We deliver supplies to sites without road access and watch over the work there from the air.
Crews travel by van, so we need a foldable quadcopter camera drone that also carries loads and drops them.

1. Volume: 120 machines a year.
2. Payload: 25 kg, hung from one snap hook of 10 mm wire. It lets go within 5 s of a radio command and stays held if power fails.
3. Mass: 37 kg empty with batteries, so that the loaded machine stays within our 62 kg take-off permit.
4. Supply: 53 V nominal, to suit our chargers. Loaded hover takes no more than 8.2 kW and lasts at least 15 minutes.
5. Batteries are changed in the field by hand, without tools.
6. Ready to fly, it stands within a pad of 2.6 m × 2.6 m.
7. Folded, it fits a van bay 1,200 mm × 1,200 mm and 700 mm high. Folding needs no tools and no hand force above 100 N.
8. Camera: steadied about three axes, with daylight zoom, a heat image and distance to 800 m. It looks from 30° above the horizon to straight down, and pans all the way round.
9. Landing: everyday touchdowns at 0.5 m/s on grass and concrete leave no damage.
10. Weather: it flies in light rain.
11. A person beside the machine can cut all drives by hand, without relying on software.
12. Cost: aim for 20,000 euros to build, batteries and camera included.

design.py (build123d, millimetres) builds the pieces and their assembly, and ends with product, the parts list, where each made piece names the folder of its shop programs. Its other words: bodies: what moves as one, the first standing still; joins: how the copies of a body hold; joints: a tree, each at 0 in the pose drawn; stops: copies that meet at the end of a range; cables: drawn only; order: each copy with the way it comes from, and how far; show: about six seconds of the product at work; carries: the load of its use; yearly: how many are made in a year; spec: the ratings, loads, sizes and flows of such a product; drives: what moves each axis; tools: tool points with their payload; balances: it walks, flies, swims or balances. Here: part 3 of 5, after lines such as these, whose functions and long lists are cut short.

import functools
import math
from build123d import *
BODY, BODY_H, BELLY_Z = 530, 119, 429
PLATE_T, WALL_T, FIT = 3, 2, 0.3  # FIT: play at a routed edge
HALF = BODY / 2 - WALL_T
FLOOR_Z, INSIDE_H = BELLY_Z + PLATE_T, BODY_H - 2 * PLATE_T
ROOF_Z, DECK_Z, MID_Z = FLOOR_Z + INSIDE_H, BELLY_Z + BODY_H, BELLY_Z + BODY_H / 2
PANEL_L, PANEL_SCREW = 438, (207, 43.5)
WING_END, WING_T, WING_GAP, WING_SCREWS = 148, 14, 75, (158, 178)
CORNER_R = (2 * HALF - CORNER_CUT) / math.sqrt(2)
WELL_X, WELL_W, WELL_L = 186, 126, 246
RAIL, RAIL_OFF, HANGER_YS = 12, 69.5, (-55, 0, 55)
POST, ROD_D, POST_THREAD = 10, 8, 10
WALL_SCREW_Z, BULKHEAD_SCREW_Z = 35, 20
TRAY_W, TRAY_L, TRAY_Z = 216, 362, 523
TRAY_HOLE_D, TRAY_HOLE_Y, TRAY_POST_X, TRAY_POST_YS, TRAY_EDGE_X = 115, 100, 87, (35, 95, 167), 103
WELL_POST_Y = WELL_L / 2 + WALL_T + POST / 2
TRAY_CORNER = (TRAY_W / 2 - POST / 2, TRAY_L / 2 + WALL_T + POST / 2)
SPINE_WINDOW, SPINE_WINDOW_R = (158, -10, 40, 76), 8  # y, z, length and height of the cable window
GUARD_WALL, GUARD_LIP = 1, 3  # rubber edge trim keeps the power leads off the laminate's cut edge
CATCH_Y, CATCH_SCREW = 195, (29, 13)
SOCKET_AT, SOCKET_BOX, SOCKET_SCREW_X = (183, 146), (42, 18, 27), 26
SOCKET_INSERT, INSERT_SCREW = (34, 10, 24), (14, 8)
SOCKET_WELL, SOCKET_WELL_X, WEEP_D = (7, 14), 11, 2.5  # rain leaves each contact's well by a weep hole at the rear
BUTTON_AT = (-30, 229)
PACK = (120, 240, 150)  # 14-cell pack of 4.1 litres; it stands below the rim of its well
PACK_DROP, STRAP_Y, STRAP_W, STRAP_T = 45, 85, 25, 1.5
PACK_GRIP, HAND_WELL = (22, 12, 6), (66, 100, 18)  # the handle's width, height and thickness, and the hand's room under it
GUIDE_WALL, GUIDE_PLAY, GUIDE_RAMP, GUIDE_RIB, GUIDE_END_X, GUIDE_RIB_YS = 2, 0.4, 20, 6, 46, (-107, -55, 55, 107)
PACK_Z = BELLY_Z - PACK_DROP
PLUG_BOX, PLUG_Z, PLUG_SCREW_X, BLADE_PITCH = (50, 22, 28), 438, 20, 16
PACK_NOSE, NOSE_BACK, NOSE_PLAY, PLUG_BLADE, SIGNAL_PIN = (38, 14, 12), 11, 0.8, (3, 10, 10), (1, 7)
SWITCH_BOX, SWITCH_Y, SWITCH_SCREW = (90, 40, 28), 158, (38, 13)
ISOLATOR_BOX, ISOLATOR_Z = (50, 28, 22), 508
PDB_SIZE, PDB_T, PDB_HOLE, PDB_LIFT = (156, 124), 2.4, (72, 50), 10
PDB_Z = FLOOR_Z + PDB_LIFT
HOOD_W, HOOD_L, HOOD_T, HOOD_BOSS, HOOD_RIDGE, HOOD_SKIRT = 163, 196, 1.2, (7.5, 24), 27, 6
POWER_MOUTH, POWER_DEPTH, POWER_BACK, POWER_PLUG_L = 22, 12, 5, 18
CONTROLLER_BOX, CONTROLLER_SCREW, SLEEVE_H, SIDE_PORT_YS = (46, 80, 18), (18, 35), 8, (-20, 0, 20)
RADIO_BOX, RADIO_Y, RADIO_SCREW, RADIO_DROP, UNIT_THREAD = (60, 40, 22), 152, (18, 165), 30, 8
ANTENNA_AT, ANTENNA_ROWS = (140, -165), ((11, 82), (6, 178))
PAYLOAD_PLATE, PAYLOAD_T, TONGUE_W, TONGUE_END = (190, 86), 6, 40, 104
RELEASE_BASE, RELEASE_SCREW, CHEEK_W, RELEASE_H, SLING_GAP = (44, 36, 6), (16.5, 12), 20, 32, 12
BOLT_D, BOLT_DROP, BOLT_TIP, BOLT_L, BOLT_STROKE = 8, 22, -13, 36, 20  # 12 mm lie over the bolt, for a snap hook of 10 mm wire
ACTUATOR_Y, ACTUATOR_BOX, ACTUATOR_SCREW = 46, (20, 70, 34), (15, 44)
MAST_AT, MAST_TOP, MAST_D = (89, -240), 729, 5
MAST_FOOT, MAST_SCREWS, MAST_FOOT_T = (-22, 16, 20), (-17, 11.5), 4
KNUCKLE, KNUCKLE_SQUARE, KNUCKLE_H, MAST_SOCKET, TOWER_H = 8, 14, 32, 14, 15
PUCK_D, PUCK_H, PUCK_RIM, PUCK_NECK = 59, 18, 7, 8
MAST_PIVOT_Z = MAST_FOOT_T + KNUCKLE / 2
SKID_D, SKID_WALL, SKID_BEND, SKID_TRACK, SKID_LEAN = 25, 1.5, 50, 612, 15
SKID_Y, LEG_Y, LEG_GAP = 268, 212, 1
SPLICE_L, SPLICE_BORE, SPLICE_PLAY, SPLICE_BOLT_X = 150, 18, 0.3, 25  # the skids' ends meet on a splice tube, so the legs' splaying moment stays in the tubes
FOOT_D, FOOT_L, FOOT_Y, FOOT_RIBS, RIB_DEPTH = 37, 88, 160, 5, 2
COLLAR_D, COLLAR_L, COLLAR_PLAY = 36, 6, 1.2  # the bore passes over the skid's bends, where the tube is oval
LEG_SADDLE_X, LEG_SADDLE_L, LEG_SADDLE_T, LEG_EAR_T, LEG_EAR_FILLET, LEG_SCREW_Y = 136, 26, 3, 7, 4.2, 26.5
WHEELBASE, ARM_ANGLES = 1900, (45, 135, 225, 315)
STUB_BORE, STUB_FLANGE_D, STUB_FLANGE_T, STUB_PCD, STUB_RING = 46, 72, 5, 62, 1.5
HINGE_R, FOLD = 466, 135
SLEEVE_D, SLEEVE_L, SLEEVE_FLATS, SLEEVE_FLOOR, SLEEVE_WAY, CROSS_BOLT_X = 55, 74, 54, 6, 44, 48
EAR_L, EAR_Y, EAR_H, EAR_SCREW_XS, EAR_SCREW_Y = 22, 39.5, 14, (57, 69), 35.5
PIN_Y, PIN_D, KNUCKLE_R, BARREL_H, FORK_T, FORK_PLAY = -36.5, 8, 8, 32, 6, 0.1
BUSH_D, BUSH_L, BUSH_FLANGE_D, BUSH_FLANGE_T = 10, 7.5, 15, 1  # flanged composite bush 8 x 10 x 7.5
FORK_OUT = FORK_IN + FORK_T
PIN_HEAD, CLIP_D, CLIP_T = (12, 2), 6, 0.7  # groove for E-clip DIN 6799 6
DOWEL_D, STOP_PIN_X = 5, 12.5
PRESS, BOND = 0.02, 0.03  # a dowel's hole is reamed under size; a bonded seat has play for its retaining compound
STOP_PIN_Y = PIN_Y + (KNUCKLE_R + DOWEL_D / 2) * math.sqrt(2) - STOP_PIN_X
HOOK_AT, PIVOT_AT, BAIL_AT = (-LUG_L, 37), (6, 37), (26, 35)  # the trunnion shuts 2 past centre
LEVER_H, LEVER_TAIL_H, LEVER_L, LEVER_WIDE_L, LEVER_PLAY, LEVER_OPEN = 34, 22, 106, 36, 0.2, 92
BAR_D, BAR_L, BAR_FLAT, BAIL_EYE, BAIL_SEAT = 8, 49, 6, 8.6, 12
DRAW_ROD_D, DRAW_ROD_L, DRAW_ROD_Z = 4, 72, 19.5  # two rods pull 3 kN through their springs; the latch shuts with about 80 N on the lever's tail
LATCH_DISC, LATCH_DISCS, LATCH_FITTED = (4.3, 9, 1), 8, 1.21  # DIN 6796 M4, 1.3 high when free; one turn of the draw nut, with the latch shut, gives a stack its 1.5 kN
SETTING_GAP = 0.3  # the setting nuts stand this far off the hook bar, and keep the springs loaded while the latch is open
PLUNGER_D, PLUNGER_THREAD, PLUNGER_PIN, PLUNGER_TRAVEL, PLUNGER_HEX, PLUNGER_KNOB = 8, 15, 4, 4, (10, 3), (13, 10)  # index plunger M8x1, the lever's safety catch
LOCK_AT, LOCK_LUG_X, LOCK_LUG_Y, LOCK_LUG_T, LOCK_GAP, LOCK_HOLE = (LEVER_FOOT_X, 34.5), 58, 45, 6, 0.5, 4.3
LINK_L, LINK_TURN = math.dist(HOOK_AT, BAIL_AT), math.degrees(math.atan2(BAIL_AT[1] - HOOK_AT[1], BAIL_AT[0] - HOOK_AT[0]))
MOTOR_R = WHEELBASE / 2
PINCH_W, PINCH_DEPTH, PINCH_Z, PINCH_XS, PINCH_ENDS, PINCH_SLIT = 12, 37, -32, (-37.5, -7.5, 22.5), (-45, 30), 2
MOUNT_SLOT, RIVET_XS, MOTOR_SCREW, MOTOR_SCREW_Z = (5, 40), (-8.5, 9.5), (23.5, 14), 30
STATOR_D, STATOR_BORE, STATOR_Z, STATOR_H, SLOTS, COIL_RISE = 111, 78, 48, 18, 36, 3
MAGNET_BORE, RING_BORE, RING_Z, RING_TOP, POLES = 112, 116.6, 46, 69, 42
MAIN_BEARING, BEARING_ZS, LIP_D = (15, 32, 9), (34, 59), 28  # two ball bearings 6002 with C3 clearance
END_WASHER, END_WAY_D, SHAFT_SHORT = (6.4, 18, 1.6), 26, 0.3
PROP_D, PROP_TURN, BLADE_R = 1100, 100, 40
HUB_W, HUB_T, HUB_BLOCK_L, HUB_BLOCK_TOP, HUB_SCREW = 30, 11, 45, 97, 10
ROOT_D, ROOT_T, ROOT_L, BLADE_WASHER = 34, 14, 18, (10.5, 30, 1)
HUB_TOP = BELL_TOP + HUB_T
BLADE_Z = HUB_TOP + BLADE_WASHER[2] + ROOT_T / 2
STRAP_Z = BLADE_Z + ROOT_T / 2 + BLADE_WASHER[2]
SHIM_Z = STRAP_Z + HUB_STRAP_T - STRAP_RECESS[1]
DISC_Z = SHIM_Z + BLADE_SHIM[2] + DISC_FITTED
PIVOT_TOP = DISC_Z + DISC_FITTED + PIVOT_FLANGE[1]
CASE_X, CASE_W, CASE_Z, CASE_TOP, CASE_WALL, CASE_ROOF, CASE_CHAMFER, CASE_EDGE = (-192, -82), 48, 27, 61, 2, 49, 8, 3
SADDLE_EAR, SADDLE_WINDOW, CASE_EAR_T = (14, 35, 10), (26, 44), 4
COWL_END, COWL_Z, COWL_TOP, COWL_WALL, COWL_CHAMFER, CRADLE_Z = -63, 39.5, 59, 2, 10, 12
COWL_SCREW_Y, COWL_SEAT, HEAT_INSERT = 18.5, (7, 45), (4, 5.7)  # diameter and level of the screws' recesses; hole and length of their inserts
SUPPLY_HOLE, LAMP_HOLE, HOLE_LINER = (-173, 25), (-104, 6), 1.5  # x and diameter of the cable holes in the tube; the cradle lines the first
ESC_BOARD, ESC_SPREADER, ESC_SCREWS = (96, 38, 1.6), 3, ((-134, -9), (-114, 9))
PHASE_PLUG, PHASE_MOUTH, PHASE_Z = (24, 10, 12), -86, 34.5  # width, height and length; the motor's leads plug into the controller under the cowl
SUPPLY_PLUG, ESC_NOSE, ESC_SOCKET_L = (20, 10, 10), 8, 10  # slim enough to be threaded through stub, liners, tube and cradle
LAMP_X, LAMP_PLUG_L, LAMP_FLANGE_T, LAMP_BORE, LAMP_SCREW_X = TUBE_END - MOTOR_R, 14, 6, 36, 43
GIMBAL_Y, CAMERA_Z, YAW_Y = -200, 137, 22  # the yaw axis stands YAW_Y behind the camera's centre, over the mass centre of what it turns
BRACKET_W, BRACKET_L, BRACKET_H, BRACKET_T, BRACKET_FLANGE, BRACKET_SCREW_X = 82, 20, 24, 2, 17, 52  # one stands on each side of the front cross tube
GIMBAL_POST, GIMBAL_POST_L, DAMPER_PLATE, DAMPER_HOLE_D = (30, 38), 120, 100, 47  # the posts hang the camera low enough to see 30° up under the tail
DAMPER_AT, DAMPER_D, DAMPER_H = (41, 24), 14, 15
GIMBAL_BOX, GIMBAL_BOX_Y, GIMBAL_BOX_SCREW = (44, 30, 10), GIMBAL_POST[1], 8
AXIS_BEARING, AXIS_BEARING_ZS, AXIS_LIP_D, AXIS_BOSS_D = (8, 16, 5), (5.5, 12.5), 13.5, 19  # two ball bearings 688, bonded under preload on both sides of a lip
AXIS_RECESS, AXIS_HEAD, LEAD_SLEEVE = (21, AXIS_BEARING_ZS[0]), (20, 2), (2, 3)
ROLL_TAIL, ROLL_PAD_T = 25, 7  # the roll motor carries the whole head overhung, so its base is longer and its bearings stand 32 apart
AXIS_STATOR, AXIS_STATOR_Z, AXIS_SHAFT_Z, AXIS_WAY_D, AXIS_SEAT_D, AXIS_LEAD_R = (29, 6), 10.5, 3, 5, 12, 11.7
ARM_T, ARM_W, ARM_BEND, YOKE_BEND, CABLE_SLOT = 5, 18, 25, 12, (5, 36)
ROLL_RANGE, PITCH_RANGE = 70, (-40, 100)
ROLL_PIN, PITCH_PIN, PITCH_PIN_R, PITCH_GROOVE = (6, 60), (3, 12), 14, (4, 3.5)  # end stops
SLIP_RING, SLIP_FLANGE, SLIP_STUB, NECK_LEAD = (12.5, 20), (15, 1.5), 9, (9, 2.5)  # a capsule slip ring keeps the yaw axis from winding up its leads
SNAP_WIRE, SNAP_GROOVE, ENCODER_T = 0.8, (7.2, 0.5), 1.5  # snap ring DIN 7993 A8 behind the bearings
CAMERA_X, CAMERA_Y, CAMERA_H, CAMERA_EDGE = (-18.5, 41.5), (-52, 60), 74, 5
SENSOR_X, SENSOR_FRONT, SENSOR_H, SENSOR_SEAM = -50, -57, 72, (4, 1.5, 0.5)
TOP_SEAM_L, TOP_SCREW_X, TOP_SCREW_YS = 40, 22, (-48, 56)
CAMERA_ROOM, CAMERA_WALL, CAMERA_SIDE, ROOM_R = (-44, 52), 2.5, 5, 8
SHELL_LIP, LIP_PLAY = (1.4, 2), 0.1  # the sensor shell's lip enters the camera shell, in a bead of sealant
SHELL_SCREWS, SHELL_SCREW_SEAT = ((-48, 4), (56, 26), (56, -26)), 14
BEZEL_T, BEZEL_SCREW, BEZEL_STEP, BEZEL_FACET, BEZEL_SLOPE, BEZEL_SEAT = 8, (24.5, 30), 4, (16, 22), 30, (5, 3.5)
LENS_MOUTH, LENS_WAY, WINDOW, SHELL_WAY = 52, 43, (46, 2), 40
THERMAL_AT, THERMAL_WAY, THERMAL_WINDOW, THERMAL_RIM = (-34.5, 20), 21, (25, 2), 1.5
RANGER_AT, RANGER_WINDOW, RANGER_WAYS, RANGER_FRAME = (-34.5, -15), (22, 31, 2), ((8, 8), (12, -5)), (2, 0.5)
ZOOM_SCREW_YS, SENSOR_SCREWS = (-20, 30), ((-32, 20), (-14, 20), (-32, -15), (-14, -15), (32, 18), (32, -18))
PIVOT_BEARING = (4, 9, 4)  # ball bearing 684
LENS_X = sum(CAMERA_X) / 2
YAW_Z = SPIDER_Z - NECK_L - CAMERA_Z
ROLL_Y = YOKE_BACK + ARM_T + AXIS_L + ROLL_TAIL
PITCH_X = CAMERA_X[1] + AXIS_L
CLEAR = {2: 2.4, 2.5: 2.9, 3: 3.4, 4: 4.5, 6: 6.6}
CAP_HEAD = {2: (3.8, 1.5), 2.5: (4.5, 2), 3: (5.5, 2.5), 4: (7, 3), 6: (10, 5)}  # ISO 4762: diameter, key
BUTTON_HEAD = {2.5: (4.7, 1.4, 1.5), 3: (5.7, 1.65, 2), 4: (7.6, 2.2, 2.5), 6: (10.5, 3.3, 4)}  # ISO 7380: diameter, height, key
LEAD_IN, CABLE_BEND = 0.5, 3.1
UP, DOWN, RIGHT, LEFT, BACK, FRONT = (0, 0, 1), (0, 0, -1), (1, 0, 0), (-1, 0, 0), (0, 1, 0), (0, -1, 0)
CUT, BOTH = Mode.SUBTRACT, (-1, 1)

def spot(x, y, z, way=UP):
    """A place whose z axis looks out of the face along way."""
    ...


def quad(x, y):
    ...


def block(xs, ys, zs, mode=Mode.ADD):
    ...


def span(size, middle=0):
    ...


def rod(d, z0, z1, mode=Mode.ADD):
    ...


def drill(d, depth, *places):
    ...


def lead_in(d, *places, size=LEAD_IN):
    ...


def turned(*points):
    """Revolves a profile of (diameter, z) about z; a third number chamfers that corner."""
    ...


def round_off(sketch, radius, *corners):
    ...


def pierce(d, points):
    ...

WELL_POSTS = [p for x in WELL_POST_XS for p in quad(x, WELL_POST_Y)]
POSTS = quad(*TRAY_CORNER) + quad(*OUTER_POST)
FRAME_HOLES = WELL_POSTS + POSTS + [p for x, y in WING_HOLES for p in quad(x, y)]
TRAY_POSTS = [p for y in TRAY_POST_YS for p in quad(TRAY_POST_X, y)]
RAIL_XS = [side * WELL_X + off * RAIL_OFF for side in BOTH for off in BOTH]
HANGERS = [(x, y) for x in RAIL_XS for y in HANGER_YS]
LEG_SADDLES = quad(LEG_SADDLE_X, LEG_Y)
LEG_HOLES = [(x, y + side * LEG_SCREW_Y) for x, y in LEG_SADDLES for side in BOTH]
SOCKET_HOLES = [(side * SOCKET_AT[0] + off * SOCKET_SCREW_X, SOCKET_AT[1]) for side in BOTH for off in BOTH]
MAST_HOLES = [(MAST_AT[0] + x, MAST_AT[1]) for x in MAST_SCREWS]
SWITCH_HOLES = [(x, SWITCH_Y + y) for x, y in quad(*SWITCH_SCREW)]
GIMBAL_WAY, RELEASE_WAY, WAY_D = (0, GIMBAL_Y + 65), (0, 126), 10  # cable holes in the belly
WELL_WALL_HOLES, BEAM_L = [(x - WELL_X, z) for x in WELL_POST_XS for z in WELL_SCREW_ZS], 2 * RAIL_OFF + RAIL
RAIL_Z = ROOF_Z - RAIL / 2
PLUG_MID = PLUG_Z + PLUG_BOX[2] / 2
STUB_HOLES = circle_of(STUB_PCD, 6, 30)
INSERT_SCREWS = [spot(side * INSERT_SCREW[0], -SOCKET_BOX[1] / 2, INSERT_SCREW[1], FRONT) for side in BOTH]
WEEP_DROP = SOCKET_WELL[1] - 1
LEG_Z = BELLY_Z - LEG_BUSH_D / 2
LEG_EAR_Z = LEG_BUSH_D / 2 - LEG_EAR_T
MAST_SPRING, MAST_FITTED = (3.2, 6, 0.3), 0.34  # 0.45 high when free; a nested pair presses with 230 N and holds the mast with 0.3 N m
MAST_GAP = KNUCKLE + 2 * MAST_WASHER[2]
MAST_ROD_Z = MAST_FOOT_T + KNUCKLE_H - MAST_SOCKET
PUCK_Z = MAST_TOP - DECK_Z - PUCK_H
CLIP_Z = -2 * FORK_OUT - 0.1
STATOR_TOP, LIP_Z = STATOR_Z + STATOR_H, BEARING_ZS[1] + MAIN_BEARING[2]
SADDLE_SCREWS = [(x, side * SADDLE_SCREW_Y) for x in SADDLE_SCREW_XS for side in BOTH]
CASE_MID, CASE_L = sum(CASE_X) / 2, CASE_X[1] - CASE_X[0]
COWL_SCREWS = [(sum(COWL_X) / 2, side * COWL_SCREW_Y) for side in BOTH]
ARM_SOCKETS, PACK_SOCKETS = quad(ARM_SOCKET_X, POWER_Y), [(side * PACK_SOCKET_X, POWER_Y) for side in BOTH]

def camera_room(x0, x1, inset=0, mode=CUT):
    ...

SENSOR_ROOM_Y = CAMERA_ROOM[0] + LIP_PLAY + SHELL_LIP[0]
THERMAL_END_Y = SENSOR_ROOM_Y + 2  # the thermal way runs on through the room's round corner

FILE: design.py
def make_sensor_shell():
    face = Plane.XZ.offset(-SENSOR_FRONT)
    with BuildPart() as shell:
        block((SENSOR_X, CAMERA_X[0]), (SENSOR_FRONT, CAMERA_Y[1]), span(SENSOR_H))
        chamfer(shell.edges().filter_by(Axis.Y).group_by(Axis.X)[0], CAMERA_EDGE - 1)
        camera_room(CAMERA_X[0], CAMERA_X[0] + SHELL_LIP[1], LIP_PLAY, Mode.ADD)
        camera_room(SENSOR_X + CAMERA_SIDE, CAMERA_X[0] + SHELL_LIP[1], LIP_PLAY + SHELL_LIP[0])
        block((SENSOR_X, CAMERA_X[0]), (SENSOR_FRONT, SENSOR_FRONT + SENSOR_SEAM[2]), span(SENSOR_SEAM[1], SENSOR_SEAM[0]), CUT)
        with BuildSketch(Plane.YZ.offset(CAMERA_X[0])), Locations((SENSOR_FRONT, SENSOR_H / 2)):
            SlotCenterToCenter(2 * TOP_SEAM_L, SENSOR_SEAM[1])
        extrude(amount=-2 * SENSOR_SEAM[2], mode=CUT)
        with BuildSketch(Plane.YZ.offset(SENSOR_X)):  # the yoke's pin runs in this groove and meets its ends
            play = math.degrees((PITCH_GROOVE[0] - PITCH_PIN[0]) / 2 / PITCH_PIN_R)
            with BuildLine(mode=Mode.PRIVATE):
                sweep_of_pin = CenterArc((0, 0), PITCH_PIN_R, play - PITCH_RANGE[1], PITCH_RANGE[1] - PITCH_RANGE[0] - 2 * play)
            SlotArc(sweep_of_pin, PITCH_GROOVE[0])
        extrude(amount=PITCH_GROOVE[1], mode=CUT)
        wall = SENSOR_ROOM_Y - SENSOR_FRONT
        drill(THERMAL_WAY, THERMAL_END_Y - SENSOR_FRONT, face.location * Pos(*THERMAL_AT))
        drill(THERMAL_WINDOW[0] + 0.2, THERMAL_WINDOW[1] + THERMAL_RIM, face.location * Pos(*THERMAL_AT))
        lead_in(THERMAL_WINDOW[0] + 0.2, face.location * Pos(*THERMAL_AT), size=THERMAL_RIM)
        for margin, depth in ((0.1, RANGER_WINDOW[2] + RANGER_FRAME[1]), RANGER_FRAME):
            with BuildSketch(face), Locations(RANGER_AT):
                RectangleRounded(RANGER_WINDOW[0] + 2 * margin, RANGER_WINDOW[1] + 2 * margin, 3.4 + margin)
            extrude(amount=-depth, mode=CUT)
        for d, z in RANGER_WAYS:
            drill(d, wall, face.location * Pos(RANGER_AT[0], RANGER_AT[1] + z))
        drill(CLEAR[2.5], CAMERA_X[0] - SENSOR_X, *[spot(SENSOR_X, y, z, LEFT) for y, z in SHELL_SCREWS])
        drill(5, CAMERA_X[0] - SENSOR_X - SHELL_SCREW_SEAT, *[spot(SENSOR_X, y, z, LEFT) for y, z in SHELL_SCREWS])
        drill(CLEAR[2.5], CAMERA_SIDE, *[spot(SENSOR_X, y, z, LEFT) for y, z in SENSOR_SCREWS])
        drill(PIVOT_BEARING[1] + BOND, PIVOT_BEARING[2], spot(SENSOR_X, 0, 0, LEFT))
        drill(7.5, CAMERA_SIDE, spot(SENSOR_X, 0, 0, LEFT))
    return shell.part


# Each sloped corner of the bezel: the ends of its upper edge, and the way it falls
BEZEL_FACETS = [(Vector(sx * (CAMERA_X[1] - LENS_X), sy * (CAMERA_H / 2 - BEZEL_FACET[1]), BEZEL_T), Vector(sx * (CAMERA_X[1] - LENS_X - BEZEL_FACET[0]), sy * CAMERA_H / 2, BEZEL_T),
                 Vector(sx * BEZEL_FACET[1], sy * BEZEL_FACET[0]).normalized()) for sx, sy in quad(1, 1)]


def make_lens_bezel():
    """z runs forward from the camera shell, y is up."""
    width = CAMERA_X[1] - CAMERA_X[0]
    with BuildPart() as bezel:
        with BuildSketch() as outline:
            Rectangle(width, CAMERA_H)
            chamfer(outline.vertices(), CAMERA_EDGE - 1)
            pierce(CLEAR[2.5], quad(*BEZEL_SCREW))
        extrude(amount=BEZEL_T)
        for a, b, out in BEZEL_FACETS:
            with Locations(spot(*(a + b) / 2, tuple(out * math.tan(math.radians(BEZEL_SLOPE)) + Vector(UP)))):
                rod(CAMERA_H, 0, BEZEL_T, CUT)
        drill(BEZEL_SEAT[0], BEZEL_T - BEZEL_SEAT[1], *[(x, y, BEZEL_T) for x, y in quad(*BEZEL_SCREW)])
        drill(LENS_WAY, BEZEL_T, (0, 0, BEZEL_T))
        drill(LENS_MOUTH, BEZEL_T - BEZEL_STEP, (0, 0, BEZEL_T))
        drill(WINDOW[0] + 0.2, WINDOW[1], spot(0, 0, 0, DOWN))
    return bezel.part


# ================================================================ standard parts
def key_socket(across, top, depth):
    with BuildSketch(Plane.XY.offset(top), mode=Mode.PRIVATE) as hexagon:
        RegularPolygon(across / 2, 6, major_radius=False)
    extrude(hexagon.sketch, -depth, mode=CUT)


@functools.cache
def make_cap_screw(d, length):  # ISO 4762
    head, key = CAP_HEAD[d]
    with BuildPart() as screw:
        turned((0, -length), (d, -length, 0.12 * d), (d, 0), (head, 0), (head, d, 0.08 * d), (0, d))
        key_socket(key, d, 0.55 * d)
    return screw.part


@functools.cache
def make_button_screw(d, length):  # ISO 7380
    head, height, key = BUTTON_HEAD[d]
    with BuildPart() as screw:
        turned((0, -length), (d, -length, 0.12 * d), (d, 0), (head, 0), (head, 0.2 * height), (0.8 * head, 0.65 * height), (1.25 * key, height), (0, height))
        key_socket(key, height, 0.7 * height)
    return screw.part


def make_set_screw():  # ISO 4026 M3 x 5
    with BuildPart() as screw:
        turned((0, -5), (3, -5, 0.36), (3, 0), (0, 0))
        key_socket(1.5, 0, 2)
    return screw.part


def make_heat_insert():  # brass, M3
    with BuildPart() as insert:
        rod(HEAT_INSERT[0], -HEAT_INSERT[1], 0)
        rod(3, -HEAT_INSERT[1], 0, CUT)
    return insert.part


def make_snap_ring():  # DIN 7993 A8
    with BuildPart() as ring:
        Torus(AXIS_BEARING[0] / 2, SNAP_WIRE / 2, major_angle=330)
    return ring.part


def make_plunger_body():
    """z = 0 is the seat of its hexagon; thread and pin point to -z."""
    with BuildPart() as body:
        turned((0, -PLUNGER_THREAD), (PLUNGER_D, -PLUNGER_THREAD, 0.6), (PLUNGER_D, 0), (0, 0))
        with BuildSketch():
            RegularPolygon(PLUNGER_HEX[0] / 2, 6, major_radius=False)
        extrude(amount=PLUNGER_HEX[1])
        rod(PLUNGER_PIN + 0.06, -PLUNGER_THREAD, PLUNGER_HEX[1], CUT)
    return body.part

def make_plunger_pin():
    (d, height), low, tip = PLUNGER_KNOB, PLUNGER_HEX[1] + 0.3, -PLUNGER_THREAD - PLUNGER_TRAVEL
    with BuildPart() as pin:
        turned((0, tip), (PLUNGER_PIN, tip, 0.3), (PLUNGER_PIN, low), (0.62 * d, low), (0.62 * d, low + 0.3 * height), (d, low + 0.6 * height), (d, low + 0.8 * height),
               (0.6 * d, low + height), (0, low + height))
    return pin.part


@functools.cache
def make_hexagon(d, across, height, collar=0):
    """A nut or standoff; collar is the height of a lock nut's nylon ring."""
    with BuildPart() as nut:
        with BuildSketch():
            RegularPolygon(across / 2, 6, major_radius=False)
        extrude(amount=height)
        if collar:
            rod(across - 0.5, height, height + collar)
        rod(d, 0, height + collar, CUT)
    return nut.part


@functools.cache
def make_ring(bore, outside, height):
    """A washer, spacer or bearing ring."""
    with BuildPart() as ring:
        turned((bore, 0), (outside, 0), (outside, height), (bore, height))
    return ring.part


def make_inner_ring(bearing):
    bore, outside, width = bearing
    return make_ring(bore, bore + 0.32 * (outside - bore), width)


def make_outer_ring(bearing):
    bore, outside, width = bearing
    with BuildPart() as ring:
        rod(outside, 0, width)
        rod(outside - 0.32 * (outside - bore), 0, width, CUT)
        rod(outside - 0.1, 0.3, width - 0.3)  # balls and seals
        rod(bore + 0.32 * (outside - bore) + 0.1, 0, width, CUT)
    return ring.part


@functools.cache
def make_dowel(d, length):  # ISO 2338
    with BuildPart() as dowel:
        turned((0, 0), (d, 0, 0.1 * d), (d, length, 0.1 * d), (0, length))
    return dowel.part


def make_hinge_bush():
    with BuildPart() as bush:
        turned((PIN_D, BUSH_FLANGE_T - BUSH_L), (BUSH_D, BUSH_FLANGE_T - BUSH_L, 0.3), (BUSH_D, 0), (BUSH_FLANGE_D, 0), (BUSH_FLANGE_D, BUSH_FLANGE_T), (PIN_D, BUSH_FLANGE_T, LEAD_IN))
    return bush.part


def make_disc_spring(size, height):  # as fitted
    bore, outside, thick = size
    with BuildPart() as disc:
        turned((outside, 0), (outside, thick), (bore, height), (bore, height - thick))
    return disc.part


def make_latch_spring():  # as fitted
    """A stack of conical washers that face each other in pairs, and bears with its inner rims."""
    (bore, outside, thick), land = LATCH_DISC, 0.6
    with BuildPart() as stack:
        for k in range(LATCH_DISCS):
            (a, b), z = (LATCH_FITTED * (k + k % 2), LATCH_FITTED * (k + 1 - k % 2)), -1 if k % 2 else 1
            turned((bore, a), (bore + land, a), (outside, b - z * thick), (outside, b), (outside - land, b), (bore, a + z * thick))
    return stack.part


def make_draw_rod():  # threaded rod M4
    with BuildPart() as stud:
        turned((0, -DRAW_ROD_L), (DRAW_ROD_D, -DRAW_ROD_L, 0.12 * DRAW_ROD_D), (DRAW_ROD_D, 0), (0, 0))
    return stud.part


def make_grommet(hole, bore, panel):
    with BuildPart() as grommet:
        for z in (0, -panel - 2):
            rod(hole + 4, z, z + 2)
        fillet(grommet.edges().filter_by(GeomType.CIRCLE), 0.8)
        rod(hole, -panel, 0)
        rod(bore, -panel - 2, 2, CUT)
    return grommet.part


def make_edge_guard():
    with BuildPart() as guard:
        for grow, z, depth, mode in ((GUARD_LIP, -GUARD_WALL, GUARD_WALL, Mode.ADD), (0, 0, WALL_T, Mode.ADD), (GUARD_LIP, WALL_T, GUARD_WALL, Mode.ADD),
                                     (-GUARD_WALL, -GUARD_WALL, WALL_T + 2 * GUARD_WALL, CUT)):
            with BuildSketch(Plane.XY.offset(z)):
                RectangleRounded(*[size + 2 * grow for size in SPINE_WINDOW[2:]], SPINE_WINDOW_R + grow)
            extrude(amount=depth, mode=mode)
    return guard.part


def make_e_clip():  # DIN 6799 6
    with BuildPart() as clip:
        with BuildSketch():
            Circle(CLIP_D)
            Circle(CLIP_D / 2, mode=CUT)
            Rectangle(2 * CLIP_D, 5.3, align=(Align.MIN, Align.CENTER), mode=CUT)
        extrude(amount=CLIP_T)
    return clip.part


# ================================================================ bought units
def wound_stator(bore, d, z, height, slots, rise):
    with BuildPart() as stator:
        rod(d, z, z + height)
        rod(d - 2, z - rise, z + height + rise)
        with Locations(*[(0, 0, level) for level in (z - rise, z + height)]):
            rod(bore + 0.23 * (d - bore), 0, rise, CUT)
        rod(bore, z, z + height, CUT)
        with Locations((0, 0, z + height / 2)), PolarLocations(d / 2, slots, 180 / slots):
            Box(0.7 * (d - bore), 0.9, 2 * height, mode=CUT)
    return stator.part


def make_stator():
    return wound_stator(STATOR_BORE, STATOR_D, STATOR_Z, STATOR_H, SLOTS, COIL_RISE)


def make_axis_stator():
    return wound_stator(AXIS_BOSS_D, AXIS_STATOR[0], AXIS_STATOR_Z, AXIS_STATOR[1], 12, 0.8)


def make_magnet_ring():
    with BuildPart() as ring:
        rod(RING_BORE - 0.05, STATOR_Z - 0.5, STATOR_TOP - 0.1)
        rod(MAGNET_BORE, RING_Z, RING_TOP, CUT)
        with Locations((0, 0, STATOR_Z)), PolarLocations(MAGNET_BORE / 2, POLES):
            Box(3, 0.8, 4 * STATOR_H, mode=CUT)
    return ring.part


ESC_Z = CASE_ROOF - ESC_SPREADER - ESC_BOARD[2]
PHASE_PORT, SUPPLY_PORT = Plane((PHASE_MOUTH, 0, PHASE_Z), BACK, RIGHT), Plane((SUPPLY_HOLE[0], 0, ESC_Z - ESC_SOCKET_L), BACK, DOWN)


def slim_nose(port, size, grow, mode):
    """What enters a socket of the speed controller; one end is flattened as its key."""
    width, height = size[0] - 2, size[1] - 2 + 2 * grow
    with BuildSketch(port, mode=Mode.PRIVATE) as nose:
        SlotOverall(width, height)
        with Locations((1, 0)):
            Rectangle(width, 2 * height, mode=Mode.INTERSECT)
    extrude(nose.sketch, -ESC_NOSE, mode=mode)


def make_slim_plug(port, size):
    with BuildPart() as plug:
        with BuildSketch(port):
            SlotOverall(*size[:2])
        extrude(amount=size[2])
        slim_nose(port, size, PRESS, Mode.ADD)
    return plug.part


def make_speed_controller():
    length, width, thick = ESC_BOARD
    with BuildPart() as esc:
        block(span(length, CASE_MID), span(width), (ESC_Z, ESC_Z + thick))
        block(span(length - 12, CASE_MID), span(width - 4), (ESC_Z + thick, CASE_ROOF))  # transistors under their heat spreader
        with Locations(*[spot(CASE_MID - 11, side * 11, ESC_Z - 5.9, RIGHT) for side in BOTH]):
            rod(12, -13, 9)  # bus capacitors
        block((PHASE_MOUTH - ESC_SOCKET_L, PHASE_MOUTH), span(PHASE_PLUG[0] + 2), (PHASE_Z - PHASE_PLUG[1] / 2, ESC_Z))
        block(span(SUPPLY_PLUG[1] + 2, SUPPLY_HOLE[0]), span(SUPPLY_PLUG[0] + 2), (ESC_Z - ESC_SOCKET_L, ESC_Z))
        slim_nose(PHASE_PORT, PHASE_PLUG, 0, CUT)
        slim_nose(SUPPLY_PORT, SUPPLY_PLUG, 0, CUT)
        drill(CLEAR[3], CASE_ROOF - ESC_Z, *[(x, y, CASE_ROOF) for x, y in ESC_SCREWS])
    return esc.part


def make_axis_driver():
    with BuildPart() as board:
        turned((AXIS_BEARING[0], 0.6), (AXIS_RECESS[0] - 0.1, 0.6), (AXIS_RECESS[0] - 0.1, 1.6), (AXIS_BEARING[0], 1.6))
        with Locations((0, 0, 2.1)), PolarLocations(7, 3, 60):
            Box(3.5, 4, 1)  # angle sensor, controller and bridge
    return board.part


def boxed_unit(size, screws, thread, radius=3):
    """A cased unit that hangs below z = 0 by tapped holes in its top."""
    with BuildPart() as unit:
        with BuildSketch():
            RectangleRounded(*size[:2], radius)
        extrude(amount=-size[2])
        chamfer(unit.edges().group_by(Axis.Z)[0], 1)
        drill(thread, UNIT_THREAD, *[(x, y, 0) for x, y in screws])
    return unit.part


RADIO_HOLES = [(side * RADIO_SCREW[0], RADIO_SCREW[1] - RADIO_Y) for side in BOTH]
GIMBAL_BOX_HOLES = [(side * GIMBAL_BOX_SCREW, 0) for side in BOTH]


def make_flight_controller():
    with BuildPart() as unit:
        add(boxed_unit(CONTROLLER_BOX, quad(*CONTROLLER_SCREW), 3))
        block(span(36), span(36), (-CONTROLLER_BOX[2] - 10, -CONTROLLER_BOX[2]))  # the damped sensor cube
        with Locations(*[(x, side * CONTROLLER_BOX[1] / 2, -CONTROLLER_BOX[2] / 2) for x in (-15, -5, 5, 15) for side in BOTH]):
            Box(8, 3, 5)  # keyed sockets
        with Locations(*[(side * CONTROLLER_BOX[0] / 2, y, -CONTROLLER_BOX[2] / 2) for y in SIDE_PORT_YS for side in BOTH]):
            Box(3, 8, 5)
    return unit.part


def make_radio():
    with BuildPart() as unit:
        add(boxed_unit(RADIO_BOX, RADIO_HOLES, 3))
        with Locations((0, 0, -RADIO_BOX[2])), GridLocations(6, 0, 8, 1):
            Box(3, RADIO_BOX[1], 6, mode=CUT)
    return unit.part


def make_gimbal_controller():
    return boxed_unit(GIMBAL_BOX, GIMBAL_BOX_HOLES, 3, 2)


def make_battery_switch():
    return boxed_unit(SWITCH_BOX, quad(*SWITCH_SCREW), 3)


def make_pack():
    """Its live contacts lie 4 deep in the slots of a tapered nose, out of a finger's or a key's reach; plus is at +x in both wells."""
    (width, length, height), (grip_w, grip_h, grip_t) = PACK, PACK_GRIP
    tip, y = PLUG_Z + PLUG_BOX[2] + 1 - PACK_Z, WELL_L / 2 - NOSE_BACK  # it stands on its tray, clear of the plug
    roof, play = tip + PACK_NOSE[2], (WELL_W - width) / 2 + 1
    with BuildPart() as pack:
        with BuildSketch():
            RectangleRounded(width, length, 8)
        extrude(amount=height)
        chamfer(pack.edges().filter_by(Plane.XY), 2)
        block(span(PLUG_BOX[0] + 2 * play), (WELL_L / 2 - PLUG_BOX[1] - play, length), (0, roof), CUT)
        block(span(PACK_NOSE[0]), span(PACK_NOSE[1], y), (tip, roof))
        chamfer(pack.edges().filter_by_position(Axis.Z, tip, tip).filter_by(Plane.XY), 1.2)
        for side in BOTH:
            block(span(PLUG_BLADE[0] + 2 * GUIDE_PLAY, side * BLADE_PITCH / 2), span(PLUG_BLADE[1] + 2 * GUIDE_PLAY, y), (tip, roof), CUT)
        drill(SIGNAL_PIN[0] + 2 * GUIDE_PLAY, SIGNAL_PIN[1], *[spot(u, y + v, tip, DOWN) for u, v in quad(2, 2)])
        block(span(HAND_WELL[0]), span(HAND_WELL[1]), (height - HAND_WELL[2], height), CUT)
        with BuildSketch(Plane.YZ), Locations((0, height)):
            RectangleRounded(HAND_WELL[1] + 2 * grip_t, 2 * grip_h, grip_h - 2)
            RectangleRounded(HAND_WELL[1], 2 * (grip_h - grip_t), grip_h - grip_t - 2, mode=CUT)
            Rectangle(length, height, align=(Align.CENTER, Align.MAX), mode=CUT)
        extrude(amount=grip_w / 2, both=True)
    return pack.part


def make_pack_plug():
    """The aircraft's half of the blind-mate connector: floating blades in a drained shroud, dead while the well is empty. y = 0 is the well's rear wall."""
    width, depth, height = PLUG_BOX
    with BuildPart() as plug:
        top = height + PACK_NOSE[2]
        block(span(width), (-depth, 0), (0, top))
        block(span(PACK_NOSE[0] + 2 * NOSE_PLAY), span(PACK_NOSE[1] + 2 * NOSE_PLAY, -NOSE_BACK), (height, top), CUT)
        block(span(WEEP_D), (-depth, -NOSE_BACK), (height, height + WEEP_D), CUT)
        for side in BOTH:
            block(span(PLUG_BLADE[0], side * BLADE_PITCH / 2), span(PLUG_BLADE[1], -NOSE_BACK), (height, height + PLUG_BLADE[2]))
        with Locations(*[(x, y - NOSE_BACK, height) for x, y in quad(2, 2)]):
            rod(SIGNAL_PIN[0], 0, SIGNAL_PIN[1])
        drill(3, 8, *[spot(side * PLUG_SCREW_X, 0, height / 2, BACK) for side in BOTH])
    return plug.part


def make_charge_isolator():
    width, depth, height = ISOLATOR_BOX
    with BuildPart() as isolator:
        block(span(width), (0, depth), span(height))
        chamfer(isolator.edges().group_by(Axis.Y)[-1], 1.5)
        drill(3, 8, *[spot(side * PLUG_SCREW_X, 0, 0, FRONT) for side in BOTH])
    return isolator.part


def make_pack_strap():
    with BuildPart() as strap:
        with BuildSketch(Plane.XZ), Locations((0, (PACK[2] - PLATE_T) / 2)):
            RectangleRounded(PACK[0] + 2 * STRAP_T, PACK[2] + PLATE_T + 2 * STRAP_T, STRAP_T + 1)
            RectangleRounded(PACK[0], PACK[2] + PLATE_T, 1, mode=CUT)
        extrude(amount=STRAP_W / 2, both=True)
    return strap.part


INSERT_TAPS = [(side * INSERT_SCREW[0], -SOCKET_INSERT[1] / 2, INSERT_SCREW[1] - SOCKET_BOX[2] + SOCKET_INSERT[2]) for side in BOTH]


def make_charge_socket():
    with BuildPart() as socket:
        with BuildSketch():
            RectangleRounded(*SOCKET_INSERT[:2], 2)
        extrude(amount=SOCKET_INSERT[2])
        drill(*SOCKET_WELL, *[(side * SOCKET_WELL_X, 0, SOCKET_INSERT[2]) for side in BOTH])
        drill(WEEP_D, SOCKET_INSERT[1] / 2, *[spot(side * SOCKET_WELL_X, SOCKET_INSERT[1] / 2, SOCKET_INSERT[2] - WEEP_DROP, BACK) for side in BOTH])
        drill(2, 8, *[(x, y, SOCKET_INSERT[2]) for x, y in quad(2.5, 2)])
        drill(2.5, 6, *[spot(*place, FRONT) for place in INSERT_TAPS])
    return socket.part


def keyed_nose(size, grow, mode):
    """What enters a power socket; the corners on the side of minus are cut."""
    width, height = size[:2]
    with BuildSketch(Plane.XZ.offset(-POWER_MOUTH), mode=Mode.PRIVATE) as nose:
        with Locations((0, height / 2)):
            Rectangle(width - 3 + 2 * grow, height - 3)
        chamfer(nose.vertices().group_by(Axis.X)[-1], 2.5)
    extrude(nose.sketch, POWER_DEPTH, mode=mode)


def make_power_socket(size):
    """Right-angle socket on the board; its mouth looks along y, and plus is its pin at -x."""
    width, height, pitch, pin = size
    with BuildPart() as socket:
        block(span(width), (-POWER_BACK, POWER_MOUTH), (0, height))
        keyed_nose(size, 0, CUT)
        with Locations(*[(side * pitch / 2, 0) for side in BOTH]):
            rod(pin, -PDB_T - 1.5, 0)
    return socket.part


def make_power_plug(size):
    with BuildPart() as plug:
        block(span(size[0]), (POWER_MOUTH, POWER_MOUTH + POWER_PLUG_L), (0, size[1]))
        keyed_nose(size, PRESS, Mode.ADD)
    return plug.part


def make_slip_ring():
    """z = 0 is the neck's underside."""
    d, length = SLIP_RING
    with BuildPart() as case:
        turned((AXIS_WAY_D + 0.05, 0), (d, 0, 0.3), (d, ARM_T), (SLIP_FLANGE[0], ARM_T), (SLIP_FLANGE[0], ARM_T + SLIP_FLANGE[1]), (d, ARM_T + SLIP_FLANGE[1]), (d, length, LEAD_IN),
               (0, length), (0, length / 2), (AXIS_WAY_D + 0.05, length / 2))
    return case.part


def make_slip_rotor():
    with BuildPart() as rotor:
        turned((0, -SLIP_STUB), (AXIS_WAY_D - 0.05, -SLIP_STUB, 0.3), (AXIS_WAY_D - 0.05, SLIP_RING[1] / 2 - 0.1), (0, SLIP_RING[1] / 2 - 0.1))
    return rotor.part


def make_puck():
    with BuildPart() as puck:
        with BuildSketch(Plane.XZ):
            with BuildLine():
                rim = PUCK_D / 2 - PUCK_RIM
                Polyline((0, PUCK_H), (0, 4), (MAST_D / 2 + 0.05, 4), (MAST_D / 2 + 0.05, -PUCK_NECK), (MAST_D / 2 + 1.2, -PUCK_NECK), (MAST_D / 2 + 1.2, 0), (rim, 0))
                shoulder = CenterArc((rim, PUCK_RIM), PUCK_RIM, -90, 160)
                TangentArc((0, PUCK_H), shoulder @ 1, tangent=RIGHT)
            make_face()
        revolve(axis=Axis.Z)
    return puck.part


def make_antenna():
    (base_d, base_l), (whip_d, whip_l) = ANTENNA_ROWS
    with BuildPart() as antenna:
        turned((0, 11), (6.35, 11), (6.35, 0), (base_d, 0), (base_d, 6 - base_l), (whip_d, -base_l), (whip_d, -whip_l, 1.5), (0, -whip_l))
    return antenna.part


BUTTON_D, BUTTON_HOLE, BUTTON_TRAVEL = 16, 16.2, 2.5


def make_button_body():
    with BuildPart() as body:
        turned((0, -26), (BUTTON_D - 2, -26), (BUTTON_D - 2, -15), (BUTTON_D, -15), (BUTTON_D, 0), (18, 0), (18, 2, 0.8), (12.2, 2), (12.2, -0.6 - BUTTON_TRAVEL), (0, -0.6 - BUTTON_TRAVEL))
        with Locations((0, 0, -29.5)), GridLocations(4, 0, 3, 1):
            Box(0.5, 2.8, 7)
    return body.part


def make_button_cap():
    with BuildPart() as cap:
        turned((0, -0.5), (12, -0.5), (12, 2.3, 0.25), (0, 2.3))
    return cap.part


def make_damper():
    with BuildPart() as damper:
        with BuildSketch(Plane.XZ) as profile:
            waist = DAMPER_D - 4
            Polygon((0, 0), (waist / 2, 0), (waist / 2, 2), (DAMPER_D / 2 + 1, DAMPER_H / 2), (waist / 2, DAMPER_H - 2), (waist / 2, DAMPER_H), (0, DAMPER_H), align=None)
            round_off(profile, 6, (DAMPER_D / 2 + 1, DAMPER_H / 2))
        revolve(axis=Axis.Z)
        drill(3, 6, spot(0, 0, 0, DOWN), spot(0, 0, DAMPER_H))
    return damper.part


ROD_START = BOLT_TIP + BOLT_L


def make_actuator_case():
    width, length, height = ACTUATOR_BOX
    with BuildPart() as case:
        block(span(width), (0, length), (-height, 0))
        chamfer(case.edges().filter_by(Axis.Y).group_by(Axis.Z)[0], 2)
        with BuildSketch(), Locations((0, ACTUATOR_SCREW[1])):
            SlotCenterToCenter(2 * ACTUATOR_SCREW[0], 9)
            pierce(CLEAR[3], [(side * ACTUATOR_SCREW[0], 0) for side in BOTH])
        extrude(amount=-3)
        drill(6.1, BOLT_STROKE + 20, spot(0, 0, -BOLT_DROP, FRONT))
    return case.part


def make_actuator_rod():
    with BuildPart() as plunger:
        turned((0, -7), (4, -7, LEAD_IN), (4, 0), (6, 0), (6, ACTUATOR_Y - ROD_START + 20), (0, ACTUATOR_Y - ROD_START + 20))
    return plunger.part


ZOOM_W, ZOOM_FLOOR = 44, CAMERA_WALL - CAMERA_H / 2
SENSOR_WALL_X = SENSOR_X + CAMERA_SIDE


def make_zoom_block():
    front = CAMERA_ROOM[0] + 0.5
    with BuildPart() as zoom:
        block(span(ZOOM_W, LENS_X), (front + 6, CAMERA_ROOM[1] - 8), span(52))
        block(span(20, LENS_X), (ZOOM_SCREW_YS[0] - 8, ZOOM_SCREW_YS[1] + 8), (ZOOM_FLOOR, 0))
        with Locations(spot(LENS_X, front, 0, FRONT)):
            rod(ZOOM_W - 1, -6, 0)
            for d, depth in ((36, 1), (24, 2.5), (12, 4)):  # the lens's baffle rings
                rod(d, -depth, 0, CUT)
        drill(2.5, 6, *[spot(LENS_X, y, ZOOM_FLOOR, DOWN) for y in ZOOM_SCREW_YS])
    return zoom.part


def sensor_unit(depth, ys, zs, screws):
    with BuildPart() as unit:
        block((SENSOR_WALL_X, SENSOR_WALL_X + depth), ys, zs)
        drill(2.5, 6, *[spot(SENSOR_WALL_X, y, z, LEFT) for y, z in screws])
    return unit.part


def make_thermal_core():
    with BuildPart() as core:
        add(sensor_unit(21, (-37, -8), span(21, THERMAL_AT[1]), SENSOR_SCREWS[:2]))
        with Locations(spot(THERMAL_AT[0], -37, THERMAL_AT[1], FRONT)):
            rod(17, 0, 5)
    return core.part


def make_rangefinder():
    return sensor_unit(20, (-41, -5), span(26, RANGER_AT[1]), SENSOR_SCREWS[2:4])


def make_video_board():
    return sensor_unit(12, (14, 46), span(52), SENSOR_SCREWS[4:])


def make_round_window(d, thick):
    with BuildPart() as glass:
        rod(d, 0, thick)
    return glass.part


def make_ranger_window():
    with BuildPart() as glass:
        with BuildSketch():
            RectangleRounded(*RANGER_WINDOW[:2], 3.5)
        extrude(amount=RANGER_WINDOW[2])
    return glass.part


# ================================================================ where the copies lie
def at(frames, *spots):
    return [frame * place for frame in frames for place in spots or [Pos()]]


def level(points, z, way=UP):
    return [spot(x, y, z, way) for x, y in points]


def upright(x, y, way):
    """A wall that stands between belly and deck, its thickness along way."""
    return Plane((x, y, MID_Z), Vector(UP).cross(Vector(way)), way).location


def along_arm(x):
    return Plane((x, 0, 0), BACK, RIGHT).location


ARMS = [Pos(0, 0, MID_Z) * Rot(0, 0, angle) for angle in ARM_ANGLES]
CORNERS, HINGES, PODS = (at(ARMS, Pos(r, 0, 0)) for r in (CORNER_R, HINGE_R, MOTOR_R))
STUBS, LAMPS, ROTORS = at(CORNERS, along_arm(-WING_T)), at(PODS, along_arm(LAMP_X)), at(PODS, Rot(0, 0, PROP_TURN))
BLADE_BOLTS = at(ROTORS, *[Rot(0, 0, turn) * Pos(BLADE_R, 0, 0) for turn in (0, 180)])
BAILS = at(HINGES, Pos(*HOOK_AT) * Rot(0, 0, LINK_TURN))
SIDES = (FRONT, RIGHT, BACK, LEFT)
PANELS = [upright(HALF * way[0], HALF * way[1], way) for way in SIDES]
WELL_WALLS = [Plane((side * WELL_X, end * WELL_L / 2 + (side + end) * WALL_T / 2, MID_Z), (side, 0, 0), (0, -side, 0)).location for side in BOTH for end in BOTH]
SPINES = [upright(side * TRAY_W / 2, 0, (side, 0, 0)) for side in BOTH]
BULKHEADS = [upright(0, side * (TRAY_L / 2 + WALL_T), (0, -side, 0)) for side in BOTH]
ENDS = [Rot(0, 0, 180), Pos()]
SKIDS = at(ENDS, Pos(SKID_TRACK / 2, 0, FOOT_D / 2))
FEET = at(SKIDS, *[Plane((0, side * FOOT_Y, 0), LEFT, BACK).location for side in BOTH])
SPLICES = [Plane((0, side * LEG_Y, LEG_Z), (0, side, 0), RIGHT).location for side in BOTH]
COLLARS = at(FEET, *[Pos(COLLAR_PLAY / 2, 0, side * (FOOT_L + COLLAR_L) / 2) for side in BOTH])  # its set screw draws each against the tube
PACKS = [Pos(side * WELL_X, 0, PACK_Z) for side in BOTH]
ARM_OUTLETS, PACK_INLETS = ([Pos(x, y, PDB_Z + PDB_T) * Rot(0, 0, 180 * (y < 0)) for x, y in sockets] for sockets in (ARM_SOCKETS, PACK_SOCKETS))
SOCKETS = [Pos(side * SOCKET_AT[0], SOCKET_AT[1], DECK_Z) for side in BOTH]
RADIOS = at(ENDS, Pos(0, RADIO_Y, TRAY_Z - RADIO_DROP))
MAST, CAMERA = Pos(*MAST_AT, DECK_Z), Pos(0, GIMBAL_Y - YAW_Y, CAMERA_Z)
BRACKETS = [Pos(0, GIMBAL_Y + side * GIMBAL_POST[1], BELLY_Z - BRACKET_H) for side in BOTH]
NECK = CAMERA * Pos(0, YAW_Y, YAW_Z)
AXES = [CAMERA * Plane(*axis).location for axis in (((0, YAW_Y, YAW_Z), LEFT, DOWN), ((0, ROLL_Y - ROLL_TAIL, 0), DOWN, FRONT), ((PITCH_X, 0, 0), FRONT, LEFT))]
AXIS_TAILS = (0, ROLL_TAIL, 0)
AXIS_BACKS = [frame * Pos(0, 0, -tail) for frame, tail in zip(AXES, AXIS_TAILS)]
BEZEL = CAMERA * Plane((LENS_X, CAMERA_Y[0], 0), RIGHT, FRONT).location
SENSOR_FACE = CAMERA * Plane.XZ.offset(-SENSOR_FRONT).location
RELEASE_Z = BELLY_Z - PAYLOAD_T
BOLT = spot(0, ROD_START, RELEASE_Z - BOLT_DROP, FRONT)
TRAY_TOP, BRACKET_FLOOR = TRAY_Z + PLATE_T, BELLY_Z - BRACKET_H + BRACKET_T
PAYLOAD_POSTS = quad(TRAY_POST_X, TRAY_POST_YS[0])
PIN_L = {"stop": 45, "pivot": 32}


def on_rods(x, way):
    return at(BAILS, *[spot(x, 0, side * DRAW_ROD_Z, way) for side in BOTH])


def under_gimbal(points):
    return [(x, GIMBAL_Y + y) for x, y in points]


PLACES = {
    "Belly plate": [Pos(0, 0, BELLY_Z)], "Front deck": [Pos(0, 0, ROOF_Z)], "Rear deck": [Pos(0, 0, ROOF_Z)], "Outer panel": PANELS,
    "Well wall": WELL_WALLS, "Spine wall": SPINES, "Bulkhead": BULKHEADS, "Centre tray": [Pos(0, 0, TRAY_Z)], "Battery tray": at(PACKS, Pos(0, 0, -PLATE_T)),
    "Corner block": CORNERS, "Square post": level(POSTS, MID_Z), "Well post": level(WELL_POSTS, MID_Z),
    "Well beam": [Pos(x, y, RAIL_Z) * Rot(0, 0, 180 * (x < 0)) for x, y in quad(WELL_X, WELL_POST_Y)], "Beam screw": level(WELL_POSTS, DECK_Z),
    "Rail": [Pos(x, 0, RAIL_Z) for x in RAIL_XS], "Tray post": level(TRAY_POSTS, FLOOR_Z), "Hanger": level(HANGERS, FLOOR_Z), "Tray spacer": level(HANGERS, PACK_Z),
    "Catch block": at(ENDS, Pos(0, CATCH_Y, ROOF_Z)), "Catch pin": at(ENDS, Pos(0, CATCH_Y, DECK_Z)),
    "Catch screw": at(ENDS, *[Pos(side * CATCH_SCREW[0], CATCH_Y + CATCH_SCREW[1], DECK_Z) for side in BOTH]),
    "Deck screw": level(FRAME_HOLES[len(WELL_POSTS):], DECK_Z), "Belly screw": level(FRAME_HOLES + TRAY_POSTS[4:], BELLY_Z, DOWN),
    "Panel screw": at(PANELS, *level(quad(*PANEL_SCREW), WALL_T)),
    "Well screw": [spot(side * (WELL_X + x), end * WELL_L / 2, MID_Z + z, (0, -end, 0)) for side in BOTH for end in BOTH for x, z in WELL_WALL_HOLES],
    "Rail screw": [spot(side * WELL_X + off * RAIL_OFF, end * (WELL_POST_Y + POST / 2), RAIL_Z, (0, end, 0)) for side in BOTH for end in BOTH for off in BOTH],
    "Hanger screw": level(HANGERS, ROOF_Z), "Battery tray screw": level(HANGERS, PACK_Z - PLATE_T, DOWN), "Tray screw": level(TRAY_POSTS, TRAY_TOP),
    "Spine screw": at(SPINES, *level(quad(TRAY_CORNER[1], WALL_SCREW_Z), WALL_T)), "Bulkhead screw": at(BULKHEADS, *level(quad(TRAY_CORNER[0], BULKHEAD_SCREW_Z), WALL_T)),
    "Socket housing": SOCKETS, "Insert screw": at(SOCKETS, *INSERT_SCREWS),
    "Charge socket": [Pos(side * SOCKET_AT[0], SOCKET_AT[1], DECK_Z + SOCKET_BOX[2] - SOCKET_INSERT[2]) for side in BOTH],
    "Socket screw": level(SOCKET_HOLES, DECK_Z + 3), "Socket nut": level(SOCKET_HOLES, ROOF_Z, DOWN),
    "Button body": level([BUTTON_AT], DECK_Z), "Button cap": level([BUTTON_AT], DECK_Z), "Button nut": level([BUTTON_AT], ROOF_Z, DOWN),
    # supply and avionics
    "Pack guide": at(PACKS, *ENDS), "Battery switch": [Pos(0, SWITCH_Y, FLOOR_Z) * Rot(0, 180, 0)], "Switch screw": level(SWITCH_HOLES, BELLY_Z, DOWN),
    "Battery pack": PACKS, "Pack strap": at(PACKS, *[Pos(0, side * STRAP_Y, 0) for side in BOTH]),
    "Pack plug": [Pos(side * WELL_X, WELL_L / 2, PLUG_Z) for side in BOTH],
    "Plug screw": [spot(side * WELL_X + off * PLUG_SCREW_X, WELL_L / 2 + WALL_T, PLUG_MID, BACK) for side in BOTH for off in BOTH],
    "Charge isolator": [Pos(side * WELL_X, WELL_L / 2 + WALL_T, ISOLATOR_Z) for side in BOTH],
    "Isolator screw": [spot(side * WELL_X + off * PLUG_SCREW_X, WELL_L / 2, ISOLATOR_Z, FRONT) for side in BOTH for off in BOTH],
    "Distribution board": [Pos(0, 0, PDB_Z)], "Board standoff": level(quad(*PDB_HOLE), FLOOR_Z), "Board hood": [Pos(0, 0, PDB_Z + PDB_T)],
    "Board screw": level(quad(*PDB_HOLE), PDB_Z + PDB_T + HOOD_BOSS[1]),
    "Standoff screw": level(quad(*PDB_HOLE), BELLY_Z, DOWN), "Power socket": ARM_OUTLETS, "Power plug": ARM_OUTLETS, "Main socket": PACK_INLETS, "Main plug": PACK_INLETS,
    "Flight controller": [Pos(0, 0, TRAY_Z - SLEEVE_H)], "Controller spacer": level(quad(*CONTROLLER_SCREW), TRAY_Z - SLEEVE_H), "Controller screw": level(quad(*CONTROLLER_SCREW), TRAY_TOP),
    "Air radio": RADIOS[:1], "Payload converter": RADIOS[1:], "Radio screw": level(quad(*RADIO_SCREW), TRAY_TOP), "Radio spacer": level(quad(*RADIO_SCREW), TRAY_Z - RADIO_DROP),
    "Antenna": level([ANTENNA_AT], BELLY_Z), "Antenna nut": level([ANTENNA_AT], FLOOR_Z),
    "Edge guard": at(SPINES, *[Pos(side * SPINE_WINDOW[0], SPINE_WINDOW[1]) for side in BOTH]),
    "Belly grommet": level([GIMBAL_WAY, RELEASE_WAY], FLOOR_Z),
    # load release
    "Payload plate": [Pos(0, 0, RELEASE_Z)], "Payload screw": level(PAYLOAD_POSTS, RELEASE_Z, DOWN), "Release block": [Pos(0, 0, RELEASE_Z)],

    "Release screw": level(quad(*RELEASE_SCREW), RELEASE_Z - RELEASE_BASE[2], DOWN), "Release bolt": [BOLT], "Actuator rod": [BOLT * Rot(180, 0, 0)],
    "Release bush": [spot(0, side * SLING_GAP / 2, RELEASE_Z - BOLT_DROP, (0, side, 0)) for side in BOTH],
    "Actuator case": [Pos(0, ACTUATOR_Y, RELEASE_Z)], "Actuator screw": level([(side * ACTUATOR_SCREW[0], ACTUATOR_Y + ACTUATOR_SCREW[1]) for side in BOTH], RELEASE_Z - 3, DOWN),
    # mast
    "Mast base": [MAST], "Mast knuckle": [MAST * Pos(0, 0, MAST_FOOT_T)], "Mast rod": [MAST * Pos(0, 0, MAST_ROD_Z)], "Satellite puck": [MAST * Pos(0, 0, PUCK_Z)],
    "Mast washer": [MAST * spot(0, side * KNUCKLE / 2, MAST_PIVOT_Z, (0, side, 0)) for side in BOTH],
    "Mast spring washer": [MAST * spot(0, -MAST_GAP / 2 - k * MAST_SPRING[2], MAST_PIVOT_Z, FRONT) for k in range(2)],
    "Mast pivot screw": [MAST * spot(0, -MAST_GAP / 2 - MAST_SPRING[2] - MAST_FITTED, MAST_PIVOT_Z, FRONT)], "Mast pivot nut": [MAST * spot(0, MAST_FOOT[2] / 2, MAST_PIVOT_Z, BACK)],
    "Mast screw": level(MAST_HOLES, DECK_Z + MAST_FOOT_T), "Mast nut": level(MAST_HOLES, ROOF_Z, DOWN),
    # landing gear
    "Skid": SKIDS, "Foot": FEET, "Foot collar": COLLARS, "Collar screw": at(COLLARS, spot((SKID_D - COLLAR_PLAY) / 2 + 5, 0, 0, RIGHT)),
    "Leg saddle": [Pos(x, y, LEG_Z) for x, y in LEG_SADDLES], "Backing strip": [Pos(x, y, FLOOR_Z) for x, y in LEG_SADDLES],
    "Leg screw": level(LEG_HOLES, LEG_Z + LEG_EAR_Z, DOWN), "Leg bush": [spot(x - LEG_SADDLE_L / 2, y, LEG_Z, RIGHT) for x, y in LEG_SADDLES], "Leg splice": SPLICES,
    **{name: at(SPLICES, *[spot(way * SKID_D / 2, 0, side * SPLICE_BOLT_X, (way, 0, 0)) for side in BOTH]) for name, way in (("Splice bolt", 1), ("Splice nut", -1))},
    # arms
    "Root stub": STUBS, "Stub screw": at(STUBS, *level(STUB_HOLES, -STUB_FLANGE_T, DOWN)), "Hinge root half": HINGES, "Hinge arm half": HINGES,
    "Hinge bush": at(HINGES, *[spot(0, PIN_Y, side * BARREL_H / 2, (0, 0, side)) for side in BOTH]),
    "Hinge pin": at(HINGES, Pos(0, PIN_Y, FORK_OUT)), "Hinge clip": at(HINGES, Pos(0, PIN_Y, FORK_OUT + CLIP_Z - CLIP_T - 0.05)),
    "Stop pin": at(HINGES, Pos(STOP_PIN_X, STOP_PIN_Y, -PIN_L["stop"] / 2)), "Latch lever": HINGES, "Lever pin": at(HINGES, Pos(*PIVOT_AT, -PIN_L["pivot"] / 2)),
    **{name: at(HINGES, spot(*LOCK_AT, -LEVER_TAIL_H / 2, DOWN)) for name in ("Plunger body", "Plunger pin")},
    "Lead liner": at(HINGES, *[Rot(0, 0, turn) * along_arm(0) for turn in (180, 0)]),
    "Hook bar": BAILS, "Trunnion": at(BAILS, Pos(LINK_L, 0, 0)), "Draw rod": on_rods(LINK_L + BAR_D / 2 - DRAW_ROD_L, LEFT),
    "Setting nut": on_rods(BAR_FLAT / 2 + SETTING_GAP, RIGHT), "Latch spring": on_rods(-BAR_FLAT / 2, LEFT), "Draw nut": on_rods(-BAR_FLAT / 2 - LATCH_DISCS * LATCH_FITTED, LEFT),
    "Ear screw": at(HINGES, *[Pos(way * x, -EAR_SCREW_Y, EAR_H / 2) for way in BOTH for x in EAR_SCREW_XS]),
    "Cross bolt": at(HINGES, *[Pos(way * CROSS_BOLT_X, 0, SLEEVE_FLATS / 2) for way in BOTH]),
    "Cross nut": at(HINGES, *[spot(way * CROSS_BOLT_X, 0, -SLEEVE_FLATS / 2, DOWN) for way in BOTH]),
    # pods
    "Arm tube": PODS, "Pod mount": PODS, "Pinch screw": at(PODS, *[spot(x, -PINCH_W / 2, PINCH_Z, FRONT) for x in PINCH_XS]),
    "Motor base": PODS, "Motor screw": at(PODS, *level(quad(*MOTOR_SCREW), MOTOR_SCREW_Z, DOWN)), "Stator": PODS,
    "Motor bearing outer": at(PODS, *[Pos(0, 0, z) for z in BEARING_ZS]), "Motor bearing inner": at(PODS, *[Pos(0, 0, z) for z in BEARING_ZS]),
    "Outer spacer": PODS, "Inner spacer": PODS, "Motor shaft": ROTORS, "Motor bell": ROTORS, "Rotor ring": ROTORS, "Magnet set": ROTORS,
    "End washer": at(PODS, spot(0, 0, BEARING_ZS[0], DOWN)), "End screw": at(PODS, spot(0, 0, BEARING_ZS[0] - END_WASHER[2], DOWN)),
    "Hub": ROTORS, "Hub screw": at(ROTORS, *level(quad(HUB_SCREW, HUB_SCREW), HUB_BLOCK_TOP)), "Hub strap": at(ROTORS, Pos(0, 0, STRAP_Z)),
    "Blade CW": at(BLADE_BOLTS[:2] + BLADE_BOLTS[4:6], Pos(0, 0, BLADE_Z)), "Blade CCW": at(BLADE_BOLTS[2:4] + BLADE_BOLTS[6:], Pos(0, 0, BLADE_Z)),
    "Blade eye": at(BLADE_BOLTS, Pos(0, 0, BLADE_Z)),
    "Blade washer": at(BLADE_BOLTS, Pos(0, 0, HUB_TOP), Pos(0, 0, STRAP_Z - BLADE_WASHER[2])), "Blade bolt": at(BLADE_BOLTS, Pos(0, 0, PIVOT_TOP)),
    "Blade sleeve": BLADE_BOLTS, "Blade shim": at(BLADE_BOLTS, Pos(0, 0, SHIM_Z)), "Disc spring": at(BLADE_BOLTS, *[spot(0, 0, DISC_Z, way) for way in (DOWN, UP)]),
    "Controller case": PODS, "Speed controller": PODS, "Speed controller screw": at(PODS, *level(ESC_SCREWS, ESC_Z, DOWN)), "Cradle": PODS, "Controller saddle": PODS,
    "Saddle screw": at(PODS, *level(SADDLE_SCREWS, CASE_Z + CASE_EAR_T)), "Supply plug": PODS, "Phase plug": PODS,
    "Cowl": PODS, "Cowl screw": at(PODS, *level(COWL_SCREWS, COWL_SEAT[1])), "Cowl insert": at(PODS, *level(COWL_SCREWS, COWL_Z)),
